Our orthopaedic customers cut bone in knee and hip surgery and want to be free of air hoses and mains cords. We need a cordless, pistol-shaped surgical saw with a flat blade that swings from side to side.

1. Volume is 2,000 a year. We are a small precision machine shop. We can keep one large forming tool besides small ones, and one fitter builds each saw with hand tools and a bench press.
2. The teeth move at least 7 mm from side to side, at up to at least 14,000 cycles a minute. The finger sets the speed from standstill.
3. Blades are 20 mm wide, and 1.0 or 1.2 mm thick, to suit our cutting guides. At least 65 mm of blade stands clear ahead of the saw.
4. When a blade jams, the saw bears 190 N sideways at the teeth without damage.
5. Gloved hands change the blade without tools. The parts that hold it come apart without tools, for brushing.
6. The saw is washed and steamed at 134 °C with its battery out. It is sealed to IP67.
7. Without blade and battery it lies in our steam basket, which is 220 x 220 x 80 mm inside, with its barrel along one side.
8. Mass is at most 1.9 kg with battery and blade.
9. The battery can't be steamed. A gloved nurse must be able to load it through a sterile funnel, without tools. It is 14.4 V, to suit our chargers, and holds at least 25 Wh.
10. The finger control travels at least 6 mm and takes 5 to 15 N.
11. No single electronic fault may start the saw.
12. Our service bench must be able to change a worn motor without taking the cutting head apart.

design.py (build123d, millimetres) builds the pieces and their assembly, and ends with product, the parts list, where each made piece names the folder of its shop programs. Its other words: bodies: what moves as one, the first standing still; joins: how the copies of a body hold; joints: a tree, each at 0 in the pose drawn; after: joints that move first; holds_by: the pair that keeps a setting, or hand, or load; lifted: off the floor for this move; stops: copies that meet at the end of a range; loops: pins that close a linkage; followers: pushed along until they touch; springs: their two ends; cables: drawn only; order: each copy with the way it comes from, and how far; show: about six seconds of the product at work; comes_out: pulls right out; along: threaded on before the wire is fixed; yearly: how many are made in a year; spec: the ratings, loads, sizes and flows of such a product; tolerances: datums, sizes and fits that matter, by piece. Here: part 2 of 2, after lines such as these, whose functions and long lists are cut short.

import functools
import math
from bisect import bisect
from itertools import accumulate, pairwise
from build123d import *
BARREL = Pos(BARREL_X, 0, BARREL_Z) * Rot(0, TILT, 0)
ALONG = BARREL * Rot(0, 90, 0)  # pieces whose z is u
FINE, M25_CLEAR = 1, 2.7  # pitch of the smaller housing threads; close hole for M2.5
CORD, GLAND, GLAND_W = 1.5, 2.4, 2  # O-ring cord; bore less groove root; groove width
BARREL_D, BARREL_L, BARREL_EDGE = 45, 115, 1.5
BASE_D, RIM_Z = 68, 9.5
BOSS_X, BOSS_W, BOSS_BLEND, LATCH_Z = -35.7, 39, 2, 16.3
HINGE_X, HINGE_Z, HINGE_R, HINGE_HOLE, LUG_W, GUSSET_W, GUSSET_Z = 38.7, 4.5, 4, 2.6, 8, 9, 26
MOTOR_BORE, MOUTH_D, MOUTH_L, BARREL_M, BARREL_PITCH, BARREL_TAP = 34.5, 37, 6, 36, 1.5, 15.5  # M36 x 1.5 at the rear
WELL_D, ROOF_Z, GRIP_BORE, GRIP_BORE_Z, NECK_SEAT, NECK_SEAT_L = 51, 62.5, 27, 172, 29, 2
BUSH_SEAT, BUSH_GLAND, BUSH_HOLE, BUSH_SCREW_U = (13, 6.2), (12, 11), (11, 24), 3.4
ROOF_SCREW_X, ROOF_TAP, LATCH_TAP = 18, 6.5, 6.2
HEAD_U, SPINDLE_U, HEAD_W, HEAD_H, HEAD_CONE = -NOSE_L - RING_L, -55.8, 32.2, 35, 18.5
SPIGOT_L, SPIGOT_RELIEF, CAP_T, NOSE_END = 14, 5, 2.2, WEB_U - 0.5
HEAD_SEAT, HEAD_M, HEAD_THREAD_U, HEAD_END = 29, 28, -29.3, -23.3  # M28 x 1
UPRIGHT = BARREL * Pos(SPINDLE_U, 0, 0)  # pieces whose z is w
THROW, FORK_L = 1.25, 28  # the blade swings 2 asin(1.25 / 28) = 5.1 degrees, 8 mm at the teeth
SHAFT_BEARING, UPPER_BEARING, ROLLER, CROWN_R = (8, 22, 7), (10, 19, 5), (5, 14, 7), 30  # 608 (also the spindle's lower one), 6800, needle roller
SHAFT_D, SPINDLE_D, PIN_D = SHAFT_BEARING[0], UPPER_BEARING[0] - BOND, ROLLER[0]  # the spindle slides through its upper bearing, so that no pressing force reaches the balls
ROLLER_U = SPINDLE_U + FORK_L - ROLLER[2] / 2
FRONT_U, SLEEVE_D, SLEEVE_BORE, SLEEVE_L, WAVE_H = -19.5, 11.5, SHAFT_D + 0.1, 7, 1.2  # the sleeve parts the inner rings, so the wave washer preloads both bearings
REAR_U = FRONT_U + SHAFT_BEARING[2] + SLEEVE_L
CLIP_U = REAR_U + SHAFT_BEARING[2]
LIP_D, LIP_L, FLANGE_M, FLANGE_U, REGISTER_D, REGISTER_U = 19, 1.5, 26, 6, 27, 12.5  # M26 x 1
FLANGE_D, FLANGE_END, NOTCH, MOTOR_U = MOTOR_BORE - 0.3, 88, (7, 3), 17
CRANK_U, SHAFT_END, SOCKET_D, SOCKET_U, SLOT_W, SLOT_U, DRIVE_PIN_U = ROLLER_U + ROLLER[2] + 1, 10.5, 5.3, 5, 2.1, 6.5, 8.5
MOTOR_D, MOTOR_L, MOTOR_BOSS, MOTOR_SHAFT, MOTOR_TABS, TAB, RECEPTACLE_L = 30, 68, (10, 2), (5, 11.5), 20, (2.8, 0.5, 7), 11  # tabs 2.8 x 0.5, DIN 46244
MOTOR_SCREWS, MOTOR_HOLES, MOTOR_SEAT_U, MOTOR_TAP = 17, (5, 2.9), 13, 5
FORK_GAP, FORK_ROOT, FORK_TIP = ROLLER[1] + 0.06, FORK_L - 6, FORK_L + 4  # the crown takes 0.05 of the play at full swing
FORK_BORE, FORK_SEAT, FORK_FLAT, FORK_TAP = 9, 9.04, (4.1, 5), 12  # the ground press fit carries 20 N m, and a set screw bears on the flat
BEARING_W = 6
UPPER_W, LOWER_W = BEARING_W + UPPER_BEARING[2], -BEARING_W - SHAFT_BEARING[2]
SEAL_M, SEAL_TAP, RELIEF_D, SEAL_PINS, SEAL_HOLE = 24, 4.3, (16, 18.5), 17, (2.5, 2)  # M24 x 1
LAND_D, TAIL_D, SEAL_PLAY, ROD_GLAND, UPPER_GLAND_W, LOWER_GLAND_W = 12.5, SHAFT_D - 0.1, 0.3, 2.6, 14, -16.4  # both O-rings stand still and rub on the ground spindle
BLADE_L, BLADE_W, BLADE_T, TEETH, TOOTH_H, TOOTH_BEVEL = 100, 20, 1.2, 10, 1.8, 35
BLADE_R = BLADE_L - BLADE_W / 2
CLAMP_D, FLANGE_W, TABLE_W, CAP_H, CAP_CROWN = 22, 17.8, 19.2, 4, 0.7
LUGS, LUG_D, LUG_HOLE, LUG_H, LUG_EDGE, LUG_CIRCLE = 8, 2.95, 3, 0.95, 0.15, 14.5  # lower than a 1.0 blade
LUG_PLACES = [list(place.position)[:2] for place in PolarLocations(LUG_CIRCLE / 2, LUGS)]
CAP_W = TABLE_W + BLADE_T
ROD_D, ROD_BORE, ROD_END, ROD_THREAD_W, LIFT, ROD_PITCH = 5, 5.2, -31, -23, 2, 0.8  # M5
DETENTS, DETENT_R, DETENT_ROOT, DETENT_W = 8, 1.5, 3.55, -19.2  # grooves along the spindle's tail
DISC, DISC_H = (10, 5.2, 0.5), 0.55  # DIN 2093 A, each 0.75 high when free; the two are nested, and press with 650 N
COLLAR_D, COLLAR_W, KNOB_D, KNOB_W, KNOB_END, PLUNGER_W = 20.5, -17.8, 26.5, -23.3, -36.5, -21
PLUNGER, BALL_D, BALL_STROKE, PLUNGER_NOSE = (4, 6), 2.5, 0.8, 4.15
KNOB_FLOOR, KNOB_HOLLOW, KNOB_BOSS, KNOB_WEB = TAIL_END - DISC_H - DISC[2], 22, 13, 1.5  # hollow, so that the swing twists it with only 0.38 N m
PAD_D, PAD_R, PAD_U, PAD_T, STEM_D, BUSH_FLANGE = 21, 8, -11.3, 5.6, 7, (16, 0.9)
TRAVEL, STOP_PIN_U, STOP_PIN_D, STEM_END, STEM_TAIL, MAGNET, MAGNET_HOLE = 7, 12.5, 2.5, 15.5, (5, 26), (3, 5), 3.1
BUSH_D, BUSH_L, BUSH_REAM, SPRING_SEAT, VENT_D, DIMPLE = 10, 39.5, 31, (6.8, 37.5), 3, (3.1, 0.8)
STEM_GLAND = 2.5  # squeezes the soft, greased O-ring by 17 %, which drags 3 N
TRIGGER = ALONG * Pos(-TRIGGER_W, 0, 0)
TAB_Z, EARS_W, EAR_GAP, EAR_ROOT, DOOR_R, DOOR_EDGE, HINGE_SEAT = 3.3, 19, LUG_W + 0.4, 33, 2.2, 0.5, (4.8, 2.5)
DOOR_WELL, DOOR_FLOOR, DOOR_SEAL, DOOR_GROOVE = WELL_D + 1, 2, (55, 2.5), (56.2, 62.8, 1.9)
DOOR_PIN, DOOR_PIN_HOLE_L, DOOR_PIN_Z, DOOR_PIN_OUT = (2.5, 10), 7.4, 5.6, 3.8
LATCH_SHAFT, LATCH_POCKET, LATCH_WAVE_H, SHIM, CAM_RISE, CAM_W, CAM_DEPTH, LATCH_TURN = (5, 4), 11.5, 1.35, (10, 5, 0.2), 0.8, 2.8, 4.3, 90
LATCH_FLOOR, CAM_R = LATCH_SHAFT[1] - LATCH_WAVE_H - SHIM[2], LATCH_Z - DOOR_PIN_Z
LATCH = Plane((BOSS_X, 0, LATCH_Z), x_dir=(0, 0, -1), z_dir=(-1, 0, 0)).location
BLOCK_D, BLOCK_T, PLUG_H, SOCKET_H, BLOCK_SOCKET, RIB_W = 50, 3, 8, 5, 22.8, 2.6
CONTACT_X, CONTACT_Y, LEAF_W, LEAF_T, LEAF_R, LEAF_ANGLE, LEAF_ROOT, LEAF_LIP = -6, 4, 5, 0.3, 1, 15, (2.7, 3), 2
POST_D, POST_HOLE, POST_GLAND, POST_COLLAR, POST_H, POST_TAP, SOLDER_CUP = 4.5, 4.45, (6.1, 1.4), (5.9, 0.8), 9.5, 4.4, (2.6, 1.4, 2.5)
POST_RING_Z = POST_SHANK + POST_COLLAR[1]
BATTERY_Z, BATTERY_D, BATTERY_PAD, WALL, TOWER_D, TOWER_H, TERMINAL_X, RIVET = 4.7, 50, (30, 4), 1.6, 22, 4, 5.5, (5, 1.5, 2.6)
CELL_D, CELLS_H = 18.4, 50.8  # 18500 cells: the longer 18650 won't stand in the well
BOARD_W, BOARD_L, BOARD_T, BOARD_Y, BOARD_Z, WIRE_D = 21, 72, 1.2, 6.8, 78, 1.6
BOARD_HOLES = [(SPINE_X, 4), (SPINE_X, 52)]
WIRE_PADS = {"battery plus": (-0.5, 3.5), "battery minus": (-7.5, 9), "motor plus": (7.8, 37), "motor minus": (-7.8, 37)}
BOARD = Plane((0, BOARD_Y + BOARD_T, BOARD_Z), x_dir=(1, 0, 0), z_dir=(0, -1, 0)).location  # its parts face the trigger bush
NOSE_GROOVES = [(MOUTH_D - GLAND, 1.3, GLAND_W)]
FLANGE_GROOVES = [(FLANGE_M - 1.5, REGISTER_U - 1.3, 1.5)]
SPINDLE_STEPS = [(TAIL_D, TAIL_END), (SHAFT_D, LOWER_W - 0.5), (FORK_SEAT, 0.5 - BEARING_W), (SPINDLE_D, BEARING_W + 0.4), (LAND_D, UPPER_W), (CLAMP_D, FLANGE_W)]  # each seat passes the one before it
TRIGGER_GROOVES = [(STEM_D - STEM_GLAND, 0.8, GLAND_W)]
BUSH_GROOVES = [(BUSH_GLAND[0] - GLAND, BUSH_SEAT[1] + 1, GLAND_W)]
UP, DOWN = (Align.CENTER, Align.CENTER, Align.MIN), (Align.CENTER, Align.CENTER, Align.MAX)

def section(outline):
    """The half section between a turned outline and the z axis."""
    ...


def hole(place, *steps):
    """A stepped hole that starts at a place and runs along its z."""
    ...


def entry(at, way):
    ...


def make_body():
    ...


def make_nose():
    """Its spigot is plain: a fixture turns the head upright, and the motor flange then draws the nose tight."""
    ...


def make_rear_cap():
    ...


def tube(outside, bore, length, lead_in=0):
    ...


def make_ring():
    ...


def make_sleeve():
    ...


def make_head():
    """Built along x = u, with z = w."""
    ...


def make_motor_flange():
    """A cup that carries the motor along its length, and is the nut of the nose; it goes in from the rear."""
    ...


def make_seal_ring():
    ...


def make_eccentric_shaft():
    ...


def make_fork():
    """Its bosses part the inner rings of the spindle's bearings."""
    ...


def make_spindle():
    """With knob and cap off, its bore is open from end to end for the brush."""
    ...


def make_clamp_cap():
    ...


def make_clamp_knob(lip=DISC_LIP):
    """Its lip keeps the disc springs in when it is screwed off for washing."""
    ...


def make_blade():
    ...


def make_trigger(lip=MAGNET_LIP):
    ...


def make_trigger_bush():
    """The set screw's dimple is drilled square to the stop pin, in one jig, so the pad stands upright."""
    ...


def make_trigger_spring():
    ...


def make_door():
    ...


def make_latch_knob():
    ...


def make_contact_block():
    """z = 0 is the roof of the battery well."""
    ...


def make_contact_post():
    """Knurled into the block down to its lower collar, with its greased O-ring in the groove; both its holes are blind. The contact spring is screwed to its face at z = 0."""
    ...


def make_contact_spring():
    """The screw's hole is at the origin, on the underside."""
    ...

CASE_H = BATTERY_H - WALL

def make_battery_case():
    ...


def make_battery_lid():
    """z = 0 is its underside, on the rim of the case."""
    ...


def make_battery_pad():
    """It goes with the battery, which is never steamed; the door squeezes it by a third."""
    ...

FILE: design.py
def make_board():
    with BuildPart() as board:
        with BuildSketch():
            Rectangle(BOARD_W, BOARD_L, align=(Align.CENTER, Align.MIN))
            with Locations(*BOARD_HOLES):
                Circle(M25_CLEAR / 2, mode=Mode.SUBTRACT)
            with Locations(*WIRE_PADS.values()):
                Circle(WIRE_D / 2, mode=Mode.SUBTRACT)
        extrude(amount=BOARD_T)
    return board.part


# Bought parts
def make_cells():
    with BuildPart() as cells:
        with BuildSketch():
            RectangleRounded(2 * CELL_D, 2 * CELL_D, CELL_D / 2)
        extrude(amount=CELLS_H)
        fillet(cells.edges().filter_by(Plane.XY), 1)
    return cells.part

def make_motor():
    """z = 0 is the front face; the can lies at +z."""
    with BuildPart() as motor:
        Cylinder(MOTOR_D / 2, MOTOR_L, align=UP)
        Cylinder(MOTOR_BOSS[0] / 2 - 0.01, MOTOR_BOSS[1], align=DOWN)
        Hole(MOTOR_SHAFT[0] / 2 + 0.02, 10)
        with PolarLocations(MOTOR_SCREWS / 2, 2):
            Hole(1.25, MOTOR_TAP)
        with Locations((0, -MOTOR_TABS / 2, MOTOR_L), (0, MOTOR_TABS / 2, MOTOR_L)):
            Box(*TAB, align=UP)
    return motor.part


def make_receptacle():
    with BuildPart() as receptacle:
        Box(TAB[0] + 1, TAB[1] + 1, TAB[2], align=UP)
        Cylinder(1.1, RECEPTACLE_L, align=UP)  # crimped on the lead
        Box(TAB[0], TAB[1] - 0.08, TAB[2] - 0.5, align=UP, mode=Mode.SUBTRACT)  # its rolled edges spring onto the tab
    return receptacle.part


def make_motor_shaft():
    with BuildPart() as shaft:
        with Locations((0, 0, -MOTOR_SHAFT[1])):
            Cylinder(MOTOR_SHAFT[0] / 2, MOTOR_SHAFT[1] + 9.95, align=UP)
        add(hole(entry((-SHAFT_D, 0, DRIVE_PIN_U - MOTOR_U), (1, 0, 0)), (2, 2 * SHAFT_D)), mode=Mode.SUBTRACT)
    return shaft.part


def make_inner_ring(bore, outside, width):
    return tube(bore + 0.32 * (outside - bore), bore, width)

def make_outer_ring(bore, outside, width, crowned=False):
    with BuildPart() as ring:
        add(tube(outside, bore + 0.32 * (outside - bore) + 0.1, width))
        if crowned:
            with BuildSketch(Plane.XZ), Locations((outside / 2 - CROWN_R, width / 2)):
                Circle(CROWN_R)
                split(bisect_by=Plane.YZ)
            revolve(axis=Axis.Z, mode=Mode.INTERSECT)
        else:
            chamfer(ring.edges().filter_by(GeomType.CIRCLE).group_by(SortBy.RADIUS)[-1], 0.3)
    return ring.part


def make_o_ring(bore, cord=CORD):
    with BuildPart() as ring:
        Torus((bore + cord) / 2, cord / 2)
    return ring.part


def make_circlip(groove, thickness, width, lug, gap):
    """DIN 471 on a shaft; with a negative width and lug, DIN 472 in a bore."""
    with BuildPart() as clip:
        with BuildSketch():
            for reach, window in ((lug, gap + 2 * abs(lug)), (width, 2 * groove)):
                with BuildSketch(mode=Mode.PRIVATE) as band:
                    Circle(groove / 2 + max(reach, 0))
                    Circle(groove / 2 + min(reach, 0), mode=Mode.SUBTRACT)
                    if reach == lug:
                        Rectangle(window, groove * 2, align=(Align.CENTER, Align.MAX), mode=Mode.INTERSECT)
                add(band.sketch)
            Rectangle(gap, 2 * groove, align=(Align.CENTER, Align.MAX), mode=Mode.SUBTRACT)
        extrude(amount=thickness)
    return clip.part


def make_wave_washer(bore, outside, thickness, height):
    rise = (height - thickness) / 2
    rims = [Edge.make_spline([(d / 2 * math.cos(a), d / 2 * math.sin(a), rise + rise * math.cos(3 * a)) for a in (math.radians(10 * i) for i in range(36))], periodic=True) for d in (bore, outside)]
    with BuildPart() as washer:
        extrude(Face.make_surface_from_curves(*rims), amount=thickness, dir=(0, 0, 1))
    return washer.part


def make_disc_spring():
    """As pressed by the knob; its outer edge stands on z = 0."""
    (outside, bore, thickness), cone = DISC, DISC_H - DISC[2]
    with BuildPart() as disc:
        with BuildSketch(Plane.XZ):
            Polygon((outside / 2, 0), (outside / 2, thickness), (bore / 2, DISC_H), (bore / 2, cone), align=None)
        revolve(axis=Axis.Z)
    return disc.part


def make_plunger():
    """Its socket lies at z = 0 and its nose points down."""
    with BuildPart() as plunger:
        add(make_screw(*PLUNGER, [(PLUNGER[0], 0)], (2, 1.5)))
        add(hole(Pos(0, 0, -PLUNGER[1]), (BALL_D - 0.04, 0.15), (BALL_D + 0.1, PLUNGER[1] - 2)), mode=Mode.SUBTRACT)
    return plunger.part


def make_pin(d, length):
    with BuildPart() as pin:
        Cylinder(d / 2, length, align=UP)
        chamfer(pin.edges().filter_by(GeomType.CIRCLE), d / 10)
    return pin.part


def make_grooved_pin(d, length):
    """Three ridges on its far half bite into a drilled hole."""
    with BuildPart() as pin:
        add(make_pin(d, length))
        with Locations((0, 0, length / 2)), PolarLocations(d / 2 - 0.2, 3):
            Cone(0.3, 0.1, length / 2 - 0.5, align=UP)
    return pin.part


def make_screw(d, length, head, key):
    """The head's outline stands on z = 0 and the shank points down; key: across the socket's flats, and its depth."""
    with BuildPart() as screw:
        revolve(section([(d, -length, 0.12 * d), *head]), Axis.Z)
        with BuildSketch(Plane.XY.offset(head[-1][1])):
            RegularPolygon(key[0] / 2, 6, major_radius=False)
        extrude(amount=-key[1], mode=Mode.SUBTRACT)
    return screw.part


def headed(d, across, height):
    return [(d, 0), (across, 0), (across, height, height / 10)]


def make_terminal():
    with BuildPart() as rivet:  # its head is slightly domed
        revolve(section([(3.7, -WALL - 0.6, 0.3), (3.7, -WALL), (RIVET[2], -WALL), (RIVET[2], 0), (RIVET[0], 0), (RIVET[0], RIVET[1], 0.3)]), Axis.Z)
    return rivet.part


def make_magnet():
    """Its marked north pole is at +z, to the rear."""
    with BuildPart() as magnet:
        revolve(section([(MAGNET[0], 0, 0.2), (*MAGNET, 0.2)]), Axis.Z)
    return magnet.part


def z(height):
    return Pos(0, 0, height)


def across(height, length):
    return Pos(-length / 2, 0, height) * Rot(0, 90, 0)


def spot(frame, *at):
    return list((frame * Pos(*at)).position)


def way(frame, *along):
    return list(Vector(*spot(frame, *along)) - frame.position)


if __name__ == "__main__":
    REAR = ALONG * z(BARREL_L) * Rot(180, 0, 0)
    CRANK = ALONG * Pos(-THROW, 0, 0)
    ROOF, LID = z(ROOF_Z), z(BATTERY_Z + CASE_H)
    CONTACTS = [ROOF * Pos(CONTACT_X, side * CONTACT_Y, 0) for side in (-1, 1)]
    leaf, post, terminal, disc, latch_pin = make_contact_spring(), make_contact_post(), make_terminal(), make_disc_spring(), make_grooved_pin(*DOOR_PIN)
    seal_34, seal_26, receptacle = make_o_ring(34), make_o_ring(26), make_receptacle()
    assembly = Compound(children=[
        Pos() * make_body(),  # Body-1
        ALONG * make_nose(),  # Nose-1
        ALONG * z(HEAD_U) * make_ring(),  # Blue ring-1
        BARREL * make_head(),  # Head-1
        REAR * make_rear_cap(),  # Rear cap-1
        *[end * z(NOSE_GROOVES[0][1] + 1) * seal_34 for end in (ALONG, REAR)],  # Barrel O-ring
        ALONG * z(HEAD_THREAD_U - 1) * seal_26,  # Head O-ring-1
        ALONG * make_motor_flange(),  # Motor flange-1
        ALONG * z(MOTOR_U) * make_motor(),  # Motor-1
        ALONG * z(MOTOR_U) * make_motor_shaft(),  # Motor shaft-1
        *[ALONG * Pos(side * MOTOR_SCREWS / 2, 0, MOTOR_SEAT_U) * Rot(180, 0, 0) * make_screw(2.5, 8, headed(2.5, 4.5, 2.5), (2, 1.3)) for side in (-1, 1)],  # Motor screw, thread lock
        *[ALONG * Pos(0, side * MOTOR_TABS / 2, MOTOR_U + MOTOR_L + 0.5) * receptacle for side in (-1, 1)],  # Motor receptacle
        ALONG * across(DRIVE_PIN_U, SHAFT_D) * make_pin(2, SHAFT_D),  # Drive pin-1
        ALONG * make_eccentric_shaft(),  # Eccentric shaft-1
        *[ALONG * z(u) * make_inner_ring(*SHAFT_BEARING) for u in (FRONT_U, REAR_U)],  # Shaft bearing inner
        *[ALONG * z(u) * make_outer_ring(*SHAFT_BEARING) for u in (FRONT_U, REAR_U)],  # Shaft bearing outer
        ALONG * z(REAR_U - SLEEVE_L) * make_sleeve(),  # Sleeve-1
        ALONG * z(CLIP_U) * make_circlip(7.6, 0.8, 1.5, 3.2, 1.8),  # Shaft circlip-1
        ALONG * z(CLIP_U) * make_wave_washer(17.8, 21.6, 0.3, WAVE_H),  # Bearing wave washer-1
        ALONG * z(CLIP_U + WAVE_H) * make_circlip(23, 1, -2.5, -4.2, 5.1),  # Bore circlip-1
        CRANK * z(ROLLER_U) * make_inner_ring(*ROLLER),  # Drive bearing inner-1
        CRANK * z(ROLLER_U) * make_outer_ring(*ROLLER, crowned=True),  # Drive bearing outer-1
        CRANK * z(ROLLER_U - 0.6) * make_circlip(4.8, 0.6, 1.1, 2.5, 0.8),  # Crank circlip-1
        UPRIGHT * make_fork(),  # Fork-1
        UPRIGHT * Pos(FORK_FLAT[0] + 6, 0, 0) * Rot(0, 90, 0) * make_screw(4, 6, [(4, 0)], (2, 2.3)),  # Fork screw, thread lock-1
        UPRIGHT * make_spindle(),  # Spindle-1
        UPRIGHT * z(BEARING_W) * make_inner_ring(*UPPER_BEARING),  # Spindle bearing inner-1
        UPRIGHT * z(BEARING_W) * make_outer_ring(*UPPER_BEARING),  # Spindle bearing outer-1
        UPRIGHT * z(LOWER_W) * make_inner_ring(*SHAFT_BEARING),  # Lower bearing inner-1
        UPRIGHT * z(LOWER_W) * make_outer_ring(*SHAFT_BEARING),  # Lower bearing outer-1
        UPRIGHT * make_seal_ring(),  # Seal ring-1
        UPRIGHT * z(UPPER_GLAND_W + 1) * make_o_ring(LAND_D),  # Upper O-ring-1
        UPRIGHT * z(LOWER_GLAND_W + 1) * make_o_ring(SHAFT_D),  # Lower O-ring-1
        UPRIGHT * z(TABLE_W) * make_blade(),  # Blade-1
        UPRIGHT * make_clamp_cap(),  # Clamp cap-1
        UPRIGHT * make_clamp_knob(),  # Clamp knob-1
        *[UPRIGHT * z(KNOB_FLOOR + k * DISC[2]) * disc for k in range(2)],  # Disc spring
        UPRIGHT * Pos(0, -PLUNGER_NOSE - PLUNGER[1], PLUNGER_W) * Rot(90, 0, 0) * make_plunger(),  # Knob plunger, thread lock-1
        UPRIGHT * Pos(0, -DETENT_ROOT - BALL_D / 2, PLUNGER_W) * Sphere(BALL_D / 2),  # Knob plunger ball-1
        TRIGGER * make_trigger_bush(),  # Trigger bush-1
        TRIGGER * z(BUSH_GROOVES[0][1] + 1) * make_o_ring(9.5),  # Bush O-ring-1
        TRIGGER * Pos(0, BUSH_SEAT[0] / 2 - DIMPLE[1] - 0.25 + 5, BUSH_SCREW_U) * Rot(-90, 0, 0) * make_screw(3, 5, [(3, 0)], (1.5, 2)),  # Bush screw, thread lock-1
        TRIGGER * make_trigger(),  # Trigger-1
        TRIGGER * z(TRIGGER_GROOVES[0][1] + 1) * make_o_ring(STEM_D - STEM_GLAND),  # Stem O-ring-1
        TRIGGER * z(STEM_TAIL[1] - MAGNET[1]) * make_magnet(),  # Magnet-1
        TRIGGER * z(STEM_END) * make_trigger_spring(),  # Trigger spring-1
        TRIGGER * across(STOP_PIN_U, BUSH_D) * make_pin(STOP_PIN_D, BUSH_D),  # Stop pin-1
        ROOF * make_contact_block(),  # Contact block-1
        ROOF * z(1) * seal_26,  # Block O-ring-1
        *[ROOF * Pos(side * ROOF_SCREW_X, 0, -BLOCK_T) * Rot(180, 0, 0) * make_screw(3, 8, [(3, -1.86), (6.72, 0)], (2, 1.3)) for side in (-1, 1)],  # Block screw, locking patch
        *[place * z(SOCKET_H - LEAF_T) * leaf for place in CONTACTS],  # Contact spring
        *[place * z(SOCKET_H - LEAF_T) * Rot(180, 0, 0) * make_screw(2.5, 4, headed(2.5, 4.5, 2.5), (2, 1.3)) for place in CONTACTS],  # Contact screw, locking patch
        *[place * z(SOCKET_H) * post for place in CONTACTS],  # Contact post
        *[place * z(SOCKET_H + POST_RING_Z + POST_GLAND[1] / 2) * make_o_ring(POST_D, 1) for place in CONTACTS],  # Post O-ring
        BOARD * make_board(),  # Controller board-1
        *[BOARD * Pos(x, y, 0) * Rot(180, 0, 0) * make_screw(2.2, 6.5, headed(2.2, 4.2, 1.8), (1.5, 1)) for x, y in BOARD_HOLES],  # Board screw
        z(BATTERY_Z) * make_battery_case(),  # Battery case-1
        z(BATTERY_Z + WALL) * make_cells(),  # Cell pack-1
        LID * make_battery_lid(),  # Battery lid-1
        *[LID * Pos(TERMINAL_X, side * CONTACT_Y, WALL + TOWER_H) * terminal for side in (-1, 1)],  # Battery terminal
        z(BATTERY_Z - BATTERY_PAD[1]) * make_battery_pad(),  # Battery pad-1
        Pos() * make_door(),  # Door-1
        z(RIM_Z - DOOR_GROOVE[2] / 2) * make_o_ring(*DOOR_SEAL),  # Door O-ring-1
        entry((BOSS_X - DOOR_PIN_OUT, 0, DOOR_PIN_Z), (1, 0, 0)) * latch_pin,  # Door pin-1
        entry((BOSS_X - DOOR_PIN_OUT, 0, LATCH_Z + CAM_R), (1, 0, 0)) * latch_pin,  # Latch pin-1
        Pos(HINGE_X, HINGE_SEAT[1] - EARS_W / 2, HINGE_Z) * Rot(90, 0, 0) * make_screw(2.5, 16, headed(2.5, 4.5, 2.5), (2, 1.3)),  # Hinge screw, thread lock-1
        LATCH * make_latch_knob(),  # Latch knob-1
        LATCH * z(LATCH_FLOOR) * tube(*SHIM),  # Latch shim-1
        LATCH * z(LATCH_FLOOR + SHIM[2]) * make_wave_washer(5.3, 11, 0.5, LATCH_WAVE_H),  # Latch wave washer-1
        LATCH * make_screw(4, 5, [(4, 0), (LATCH_SHAFT[0], 0), LATCH_SHAFT, (9, LATCH_SHAFT[1]), (9, LATCH_SHAFT[1] + 3, 0.3)], (2.5, 2)),  # Latch screw, thread lock-1
    ])


def made(name, material, finish, *threads, **words):
    return {name: {"folder": name.lower().replace(" ", "_"), "material": material, "finish": finish, **({"threads": list(threads)} if threads else {}), **words}}


def thread(male, d, start, end, pitch=FINE, frame=Pos()):
    return {"male": male, "d": d, "pitch": pitch, "from": spot(frame, 0, 0, start), "to": spot(frame, 0, 0, end)}


def bought(name, material="stainless steel 304", finish="stainless steel", **words):
    return {"bought": name, "material": material, "finish": finish, **words}


def rubber(size, material="rubber EPDM"):
    return bought("ORING " + size, material, "black rubber")


def clip(name, material="stainless spring steel 301"):
    return bought(name + ", stainless", material, flexible=True)


def put(*copies, by, far):
    return {"put": [c if c[0] == "@" or c[-1].isdigit() else c + "-1" for c in copies], "from": by, "travel": far}


def group(name, first, *steps):
    return {"group": name, "steps": [{"put": [first + "-1"]}, *steps]}


def wire(colour, body, *points):
    return {"d": WIRE_D, "finish": colour + " plastic", "through": [[body, list(p)] for p in points]}


ALU, STEEL, HARD, BLACK = "aluminium 6061-T6", "stainless steel 303", "stainless steel 420", "#18181b matt anodised aluminium"
BACK, FORE, OVER, UNDER = way(BARREL, 1, 0, 0), way(BARREL, -1, 0, 0), way(BARREL, 0, 0, 1), way(BARREL, 0, 0, -1)
ABOVE, BELOW, NEAR, FAR, FRONT = [0, 0, 1], [0, 0, -1], [0, -1, 0], [0, 1, 0], [-1, 0, 0]
K5 = [0, 0.007]
SWING, DOOR_SWING = math.degrees(math.asin((THROW + FORK_GAP - ROLLER[1]) / FORK_L)), 197
KNOB_TURN, KNOB_OFF = 360 * LIFT / ROD_PITCH, 360 * (COLLAR_W - ROD_END + 0.4) / ROD_PITCH
BALL_OUT = BALL_STROKE + DETENT_ROOT - PLUNGER_NOSE
pad = lambda name, height: spot(BOARD, *WIRE_PADS[name], height)
cup = lambda side: [(CONTACT_X, side * CONTACT_Y, ROOF_Z + SOCKET_H + POST_H + rise) for rise in (0, 1)]
motor_lead = lambda side: [*[(1.5 * side, BOARD_Y + 3.7, BOARD_Z + y) for y in (46, BOARD_L)],
                           *[spot(BARREL, u, side * y, w) for u, y, w in ((38, 1.5, -20), (45, 1.2, -18.5), (65, 1.2, -18.5), (89, 1.2, -18.5), (95, 3, -15), (101, 8, -6), (100, MOTOR_TABS / 2, -1),
                                                                          (MOTOR_U + MOTOR_L + RECEPTACLE_L, MOTOR_TABS / 2, 0))]]

product = {
    "name": "Cordless sagittal bone saw",
    "yearly": 2000,
    "pieces": {
        **made("Body", ALU, BLACK, thread(False, BARREL_M, BARREL_L - MOUTH_L, BARREL_L - BARREL_TAP, BARREL_PITCH, ALONG),
               *[thread(False, 3, 0, ROOF_TAP, 0.5, Pos(side * ROOF_SCREW_X, 0, ROOF_Z)) for side in (-1, 1)]),
        **made("Nose", ALU, "aluminium", thread(False, HEAD_M, HEAD_THREAD_U + 0.3, FRONT_U - LIP_L - 2), thread(False, FLANGE_M, FLANGE_U + 1.5, REGISTER_U)),

        **made("Blue ring", ALU, "#0b8fd0 anodised aluminium"),
        **made("Head", ALU, "aluminium", thread(True, HEAD_M, HEAD_THREAD_U, HEAD_END, frame=Rot(0, 90, 0)), thread(False, SEAL_M, -HEAD_H / 2, SEAL_TAP - HEAD_H / 2, frame=Pos(SPINDLE_U, 0, 0))),
        **made("Rear cap", ALU, "aluminium", thread(True, BARREL_M, SPIGOT_RELIEF + 2.5, SPIGOT_L, BARREL_PITCH)),
        **made("Motor flange", ALU, "aluminium", thread(True, FLANGE_M, FLANGE_U + 0.6, FLANGE_GROOVES[0][1])),
        **made("Seal ring", STEEL, "stainless steel", thread(True, SEAL_M, -HEAD_H / 2, LOWER_W - 1)),
        **made("Eccentric shaft", HARD, "stainless steel"),
        **made("Sleeve", STEEL, "stainless steel"),
        **made("Fork", "case-hardening steel 16MnCr5", "steel"),  # it runs in the head's grease
        **made("Spindle", HARD, "stainless steel"),
        **made("Blade", HARD, "stainless steel"),
        **made("Clamp cap", HARD, "polished stainless steel", thread(True, ROD_D, ROD_END, ROD_THREAD_W, ROD_PITCH)),
        **made("Clamp knob", "stainless steel 304", "stainless steel", thread(False, ROD_D, ROD_END, KNOB_FLOOR, ROD_PITCH), set=True),
        **made("Trigger", "stainless steel 316", "stainless steel", set=True),
        **made("Trigger bush", STEEL, "stainless steel"),
        **made("Trigger spring", "stainless steel 304", "stainless steel"),
        **made("Door", ALU, "aluminium"),
        **made("Latch knob", ALU, BLACK),

        **made("Contact block", "PPSU", "black plastic"),
        **made("Contact post", "brass C360", "gold", thread(False, 2.5, 0, POST_TAP, 0.45)),
        **made("Contact spring", "phosphor bronze", "gold", flexible=True),
        **made("Controller board", "FR4", "green plastic"),
        **made("Battery case", "PC V0", "dark grey plastic"),
        **made("Battery lid", "PC V0", "dark grey plastic"),
        **made("Battery pad", "foam", "dark grey foam"),
        "Motor": bought(MOTOR := "sealed brushed DC motor 30 x 68, 14.4 V, 120 W, 16000 rpm, suppressed, cross-drilled shaft", "steel", "zinc steel", grams=250,
                        threads=[thread(False, 2.5, 0, MOTOR_TAP, 0.45, Pos(side * MOTOR_SCREWS / 2, 0, 0)) for side in (-1, 1)]),
        "Motor shaft": bought(MOTOR, "steel", "steel"),
        "Motor receptacle": bought("crimp receptacle for tab 2.8 x 0.5, DIN 46247, 14 A", "phosphor bronze", "tin", flexible=True),
        "Cell pack": bought("lithium-ion cell pack 4S 18500 power cells, 14.4 V, 1.1 Ah, 15 A, with protection board and thermistor, leads spot-welded by its maker to the lid's rivets", "plastic", "blue plastic", grams=135),  # four sleeved cells, charged outside the saw
        "Battery terminal": bought("silver contact rivet 5 x 1.5, shank 2.5 x 3, 20 A", "copper", "silver", set=True),
        "Magnet": bought("MAGNET 3x5", "samarium cobalt", "nickel"),
        **{f"{name} bearing {ring}": bought(kind, HARD) for ring in ("inner", "outer") for name, kind in
           (("Shaft", "BEARING 608"), ("Spindle", "BEARING 6800"), ("Lower", "BEARING 608"), ("Drive", "needle track roller 5 x 14 x 7, crowned R30, static rating 2 kN, stainless"))},
        "Barrel O-ring": rubber("34x1.5"), "Head O-ring": rubber("26x1.5"), "Block O-ring": rubber("26x1.5"), "Bush O-ring": rubber("9.5x1.5"), "Post O-ring": rubber("4.5x1"),
        "Stem O-ring": rubber("4.5x1.5"),  # 50 Shore A, in silicone grease
        "Upper O-ring": rubber("12.5x1.5", "rubber FKM"), "Lower O-ring": rubber("8x1.5", "rubber FKM"),  # these two run in the head's grease
        "Door O-ring": rubber("55x2.5", "silicone"),  # 50 Shore A
        "Shaft circlip": clip("shaft circlip DIN 471 8 x 0.8, groove 7.6 x 0.9"),
        "Crank circlip": clip("shaft circlip DIN 471 5 x 0.6, groove 4.8 x 0.7"),
        "Bore circlip": clip("bore circlip DIN 472 22 x 1, groove 23 x 1.1"),
        "Bearing wave washer": clip("wave spring washer for bearing 608, 21.6 x 17.8 x 0.3, 30 N"),
        "Latch wave washer": clip("wave spring washer DIN137 B 5.3 x 11 x 0.5, for M5"),
        "Disc spring": clip("disc spring DIN 2093 A, 10 x 5.2 x 0.5, 325 N"),
        "Knob plunger, thread lock": bought(DETENT := "short ball plunger M4 x 6, socket, stainless, 6 to 12 N", threads=[thread(True, PLUNGER[0], 0, -PLUNGER[1], 0.7)]),
        "Knob plunger ball": bought(DETENT, HARD),
        **{name + " pin": bought(f"hardened dowel pin {size}, stainless, ISO 8734", HARD) for name, size in (("Drive", "2 m6 x 8"), ("Stop", "2.5 m6 x 10"))},
        **{name + " pin": bought("grooved pin ISO 8741 2.5 x 10, stainless", STEEL) for name in ("Door", "Latch")},
        "Latch shim": bought("shim ring 5 x 10 x 0.2, stainless, DIN 988"),
        "Motor screw, thread lock": bought("ISO4762 M2.5x8"), "Block screw, locking patch": bought("ISO10642 M3x8"), "Contact screw, locking patch": bought("ISO4762 M2.5x4"),
        "Board screw": bought("TAPPING 2.2x6.5"),
        "Fork screw, thread lock": bought("ISO4026 M4x6"), "Bush screw, thread lock": bought("ISO4026 M3x5"),
        "Hinge screw, thread lock": bought("socket cap screw M2.5 x 16, plain shank, stainless", threads=[thread(True, 2.5, -10.5, -16, 0.45)]),
        "Latch screw, thread lock": bought("low-head shoulder screw 5 x 4, M4 x 5, stainless", threads=[thread(True, 4, 0, -5, 0.7)]),
    },
    "bodies": {
        "frame": ["Body-1"],
        "crank": ["Eccentric shaft-1", "Motor shaft-1", "Drive pin-1", "Shaft bearing inner-1", "Shaft bearing inner-2", "Sleeve-1", "Shaft circlip-1", "Drive bearing inner-1", "Crank circlip-1"],
        "roller": ["Drive bearing outer-1"],
        "spindle": ["Spindle-1", "Fork-1", "Fork screw, thread lock-1", "Spindle bearing inner-1", "Lower bearing inner-1", "Blade-1"],  # with the cap up, the blade lifts off the lugs and slides out forward
        "cap": ["Clamp cap-1"],
        "knob": ["Clamp knob-1", "Knob plunger, thread lock-1", "Disc spring-1", "Disc spring-2"],
        "detent": ["Knob plunger ball-1"],
        "trigger": ["Trigger-1", "Stem O-ring-1", "Magnet-1"],
        "door": ["Door-1", "Door O-ring-1", "Door pin-1", "Hinge screw, thread lock-1"],
        "latch": ["Latch knob-1", "Latch shim-1"],  # the shim lies loose under the wave washer
        "battery": ["Battery case-1", "Battery lid-1", "Cell pack-1", "Battery pad-1", "Battery terminal-1", "Battery terminal-2"],
    },
    "joins": [
        *[[a, b, "press"] for a, b in (
            ("Shaft bearing inner-1", "Eccentric shaft-1"), ("Shaft bearing inner-2", "Eccentric shaft-1"), ("Drive bearing inner-1", "Eccentric shaft-1"), ("Drive pin-1", "Motor shaft-1"),
            ("Lower bearing inner-1", "Spindle-1"), ("Fork-1", "Spindle-1"), ("Stop pin-1", "Trigger bush-1"), ("Door pin-1", "Door-1"), ("Latch pin-1", "Body-1"),
            ("Contact post-1", "Contact block-1"), ("Contact post-2", "Contact block-1"))],
        ["Door O-ring-1", "Door-1", "press"],  # stretched onto the groove's inner wall
        ["Battery terminal-1", "Battery lid-1", "stake"], ["Battery terminal-2", "Battery lid-1", "stake"], ["Trigger-1", "Magnet-1", "stake"],
        *[[a, "Battery case-1", "glue"] for a in ("Battery pad-1", "Cell pack-1", "Battery lid-1")],
        ["Motor receptacle-1", "Motor-1", "clamp"], ["Motor receptacle-2", "Motor-1", "clamp"],
        *[[a, b, "glue"] for a, b in (  # retaining compound for 180 C; each ring finds its own place along the bore before it sets
            ("Shaft bearing outer-1", "Nose-1"), ("Shaft bearing outer-2", "Nose-1"), ("Spindle bearing outer-1", "Head-1"))],
        ["Spindle bearing inner-1", "Spindle-1", "glue"],  # the same compound, against fretting; the pressed fork shuts the ring in against the spindle's shoulder
        *[[a, b, "glue"] for a, b in (("Seal ring-1", "Head-1"), ("Head-1", "Nose-1"), ("Motor flange-1", "Nose-1"))],  # threads, with a low-strength lock that hand tools undo; the head and the motor flange are tightened to 10 N m
    ],
    "tolerances": {
        "Spindle": {"features": [{"at": [0, d / 2, w + 2], "size": "js5"} for d, w in SPINDLE_STEPS[1:4]] + [{"at": [*at, TABLE_W + 0.4], "d": LUG_D, "position": 0.025} for at in LUG_PLACES]},
        "Blade": {"features": [{"at": [*at, BLADE_T / 2], "d": LUG_HOLE, "size": "H9", "position": 0.025} for at in LUG_PLACES[1:]]},
        "Eccentric shaft": {"features": [{"at": [0, SHAFT_D / 2, REAR_U], "size": K5}, {"at": [-THROW, PIN_D / 2, ROLLER_U + 2], "size": K5}]},
        "Fork": {"features": [{"at": [0, FORK_BORE / 2, 0], "size": "H6"}]},
    },
    "joints": [
        {"name": "motor", "type": "hinge", "on": "frame", "moves": "crank", "at": spot(ALONG, 0, 0, FRONT_U), "axis": BACK},
        {"name": "roller", "type": "turn-slide", "on": "crank", "moves": "roller", "at": spot(ALONG, -THROW, 0, SPINDLE_U + FORK_L), "axis": BACK, "range": {"slide": [-0.04, 0.04]}},  # it follows the arms' 0.03 by its end play or by skidding
        {"name": "swing", "type": "hinge", "on": "frame", "moves": "spindle", "at": spot(UPRIGHT, 0, 0, 0), "axis": OVER, "range": [-SWING, SWING]},
        {"name": "knob", "type": "screw", "on": "cap", "moves": "knob", "at": spot(UPRIGHT, 0, 0, KNOB_FLOOR), "axis": UNDER, "pitch": ROD_PITCH, "range": [0, KNOB_OFF],
         "holds_by": ["Knob plunger ball-1", "Spindle-1"], "comes_out": True},
        {"name": "detent", "type": "slide", "on": "knob", "moves": "detent", "at": spot(UPRIGHT, 0, -PLUNGER_NOSE, PLUNGER_W), "axis": NEAR, "range": [-BALL_OUT, BALL_STROKE - BALL_OUT]},
        {"name": "cap", "type": "slide", "on": "spindle", "moves": "cap", "at": spot(UPRIGHT, 0, 0, 0), "axis": OVER, "range": [0, CAP_W - ROD_END], "after": {"knob": KNOB_OFF},
         "holds_by": "hand", "comes_out": True},  # for a change of blade a thumb on the slackened knob lifts it 2 mm, and it falls back
        {"name": "trigger", "type": "slide", "on": "frame", "moves": "trigger", "at": spot(TRIGGER, 0, 0, 0), "axis": BACK, "range": [0, TRAVEL]},
        {"name": "latch", "type": "hinge", "on": "frame", "moves": "latch", "at": spot(LATCH, 0, 0, 0), "axis": FRONT, "range": [0, LATCH_TURN], "holds_by": ["Latch wave washer-1", "Latch shim-1"]},
        {"name": "door", "type": "hinge", "on": "frame", "moves": "door", "at": [HINGE_X, 0, HINGE_Z], "axis": NEAR, "range": [0, DOOR_SWING], "after": {"latch": LATCH_TURN},
         "holds_by": ["Latch knob-1", "Door pin-1"], "lifted": True},
        {"name": "battery", "type": "slide", "on": "frame", "moves": "battery", "at": [0, 0, RIM_Z], "axis": BELOW, "range": [0, ROOF_Z], "after": {"latch": LATCH_TURN, "door": 110},
         "holds_by": ["Battery pad-1", "Door-1"], "comes_out": True, "lifted": True},
    ],
    "stops": [
        {"joint": "trigger", "at": 0, "between": ["Trigger-1", "Stop pin-1"]}, {"joint": "trigger", "at": TRAVEL, "between": ["Trigger-1", "Stop pin-1"]},
        {"joint": "cap", "at": 0, "between": ["Clamp cap-1", "Blade-1"]}, {"joint": "knob", "at": 0, "between": ["Disc spring-2", "Spindle-1"]},
        {"joint": "latch", "at": 0, "between": ["Latch knob-1", "Door pin-1"]}, {"joint": "latch", "at": LATCH_TURN, "between": ["Latch knob-1", "Latch pin-1"]},
        {"joint": "door", "at": 0, "between": ["Door-1", "Body-1"]}, {"joint": "door", "at": DOOR_SWING, "between": ["Door-1", "Body-1"]},
        {"joint": "battery", "at": 0, "between": ["Battery lid-1", "Contact block-1"]},
    ],
    "followers": [{"joint": "detent", "between": ["Knob plunger ball-1", "Spindle-1"], "toward": -1}],
    "loops": [{"between": ["spindle", "roller"], "type": "slot", "at": spot(ALONG, -THROW, 0, SPINDLE_U + FORK_L), "axis": BACK, "along": OVER}],  # the roller between the fork's arms
    "springs": [{"copy": "Trigger spring-1", "from": ["trigger", spot(TRIGGER, 0, 0, STEM_END)], "to": ["frame", spot(TRIGGER, 0, 0, SPRING_SEAT[1])]}],
    "cables": [  # 0.75 mm2 in PTFE; the motor's leads lie in the barrel's cable way, and are plugged on from the rear
        wire("red", "frame", *cup(1), pad("battery plus", 4), pad("battery plus", BOARD_T)),
        wire("black", "frame", *cup(-1), (CONTACT_X, -3, BOARD_Z + 5), pad("battery minus", 4), pad("battery minus", BOARD_T)),
        wire("red", "frame", pad("motor plus", 0), pad("motor plus", -1.5), *motor_lead(1)),
        wire("black", "frame", pad("motor minus", 0), pad("motor minus", -1.2), *motor_lead(-1)),
        *[wire(colour, "battery", (-3, side * CONTACT_Y, BATTERY_Z + CASE_H), (0, side * CONTACT_Y, BATTERY_Z + CASE_H + 1.8), (TERMINAL_X, side * CONTACT_Y, BATTERY_Z + CASE_H + TOWER_H - 1))
          for colour, side in (("red", 1), ("black", -1))],  # spot-welded to the rivets by the pack's maker, who is sent the lids with their rivets staked
    ],
    "order": [
        group("knob", "Clamp knob", put("Disc spring-1", by=OVER, far=10), put("Disc spring-2", by=OVER, far=10), put("Knob plunger, thread lock", "Knob plunger ball", by=NEAR, far=10)),
        group("seal", "Seal ring", put("Lower O-ring", by=OVER, far=5)),
        group("head", "Head", put("Upper O-ring", by=OVER, far=5), put("Spindle bearing inner", "Spindle bearing outer", by=UNDER, far=35), put("Fork", by=BACK, far=45),
              put("Spindle", by=OVER, far=50),  # pressed into the fork alone, which stands on a tube anvil in the lower bore; the press tool is keyed to the lugs, and sets the blade's angle
              put("Fork screw, thread lock", by=BACK, far=35), put("Lower bearing inner", "Lower bearing outer", by=UNDER, far=25), put("@seal", by=UNDER, far=20),
              put("Blue ring", by=BACK, far=15), put("Head O-ring", by=BACK, far=15)),
        group("shaft", "Eccentric shaft", put("Drive bearing inner", "Drive bearing outer", by=FORE, far=12), put("Crank circlip", by=FORE, far=5),
              put("Shaft bearing inner-1", "Shaft bearing outer-1", by=BACK, far=35), put("Sleeve", by=BACK, far=30), put("Shaft bearing inner-2", "Shaft bearing outer-2", by=BACK, far=20),
              put("Shaft circlip", by=BACK, far=12)),
        {"group": "motor", "steps": [{"put": ["Motor-1", "Motor shaft-1"]}, put("Drive pin", by=OVER, far=12), put("Motor flange", by=FORE, far=85), put("Motor screw, thread lock-1", "Motor screw, thread lock-2", by=FORE, far=20)]},
        group("drive", "Nose", put("@shaft", by=BACK, far=55), put("Bearing wave washer", by=BACK, far=15), put("Bore circlip", by=BACK, far=15),
              put("Barrel O-ring-1", by=BACK, far=20), put("@head", by=FORE, far=20)),
        group("stem", "Trigger", put("Magnet", by=BACK, far=8), put("Stem O-ring", by=BACK, far=30), put("Trigger spring", by=BACK, far=15)),
        group("trigger", "Trigger bush", put("Bush O-ring", by=BACK, far=40), put("@stem", by=FORE, far=40), put("Stop pin", by=OVER, far=15)),
        *[{"group": f"post {k}", "steps": [{"put": [f"Contact post-{k}"]}, put(f"Post O-ring-{k}", by=ABOVE, far=8)]} for k in (1, 2)],  # over the cup's end, clear of the knurl
        group("controller", "Contact block", put("@post 1", by=ABOVE, far=8), put("@post 2", by=ABOVE, far=8),
              put("Contact spring-1", "Contact spring-2", by=BELOW, far=12), put("Contact screw, locking patch-1", "Contact screw, locking patch-2", by=BELOW, far=18), put("Block O-ring", by=ABOVE, far=80),
              put("Controller board", by=FAR, far=10), put("Board screw-1", "Board screw-2", by=FAR, far=10)),
        group("rear cap", "Rear cap", put("Barrel O-ring-2", by=FORE, far=15)),
        group("lid", "Battery lid", put("Battery terminal-1", "Battery terminal-2", by=ABOVE, far=5)),
        group("battery", "Battery case", put("Cell pack", by=ABOVE, far=55), put("@lid", by=ABOVE, far=10), put("Battery pad", by=BELOW, far=10)),
        group("door", "Door", put("Door pin", by=FRONT, far=10), put("Door O-ring", by=ABOVE, far=10)),
        {"put": ["Body-1"]}, put("Latch pin", by=FRONT, far=10), put("@controller", by=BELOW, far=145), put("Block screw, locking patch-1", "Block screw, locking patch-2", by=BELOW, far=70),
        put("@trigger", by=FORE, far=45), put("Bush screw, thread lock", by=FAR, far=8), put("@drive", by=FORE, far=20), put("@motor", by=BACK, far=115),
        put("Motor receptacle-1", "Motor receptacle-2", by=BACK, far=35), put("@rear cap", by=BACK, far=18), put("@battery", by=BELOW, far=60), put("@door", by=BELOW, far=15),
        put("Hinge screw, thread lock", by=NEAR, far=20), put("Latch knob", by=FRONT, far=10), put("Latch shim", by=FRONT, far=10),
        put("Latch wave washer", by=FRONT, far=10), put("Latch screw, thread lock", by=FRONT, far=15),
        put("Blade", by=OVER, far=10), put("Clamp cap", by=OVER, far=60), put("@knob", by=UNDER, far=20),
    ],
    "show": [
        {"move": {"knob": KNOB_TURN}, "seconds": 0.6}, {"move": {"cap": LIFT}, "seconds": 0.3}, {"move": {"cap": 0}, "seconds": 0.3}, {"move": {"knob": 0}, "seconds": 0.6},
        {"move": {"trigger": TRAVEL}, "seconds": 0.4},
        {"move": {"motor": 3600}, "seconds": 3.6, "steady": True}, {"move": {"trigger": 0}, "seconds": 0.4},
    ],
    "spec": {"size": [262, 68, 216], "grams": 1650, "volts": 14.4, "watts": 120, "rpm": 16000, "use": "held, wet", "ip": 67,
             "celsius": [5, 134],  # only the handpiece is steamed, with the battery out
             "loads": [{"on": "Blade-1", "newtons": 213, "way": FAR, "at": spot(UPRIGHT, -BLADE_R, 0, TABLE_W)}, {"on": "Blade-1", "newtons": 35, "way": BACK, "at": spot(UPRIGHT, -BLADE_R, 0, TABLE_W)}]},
}
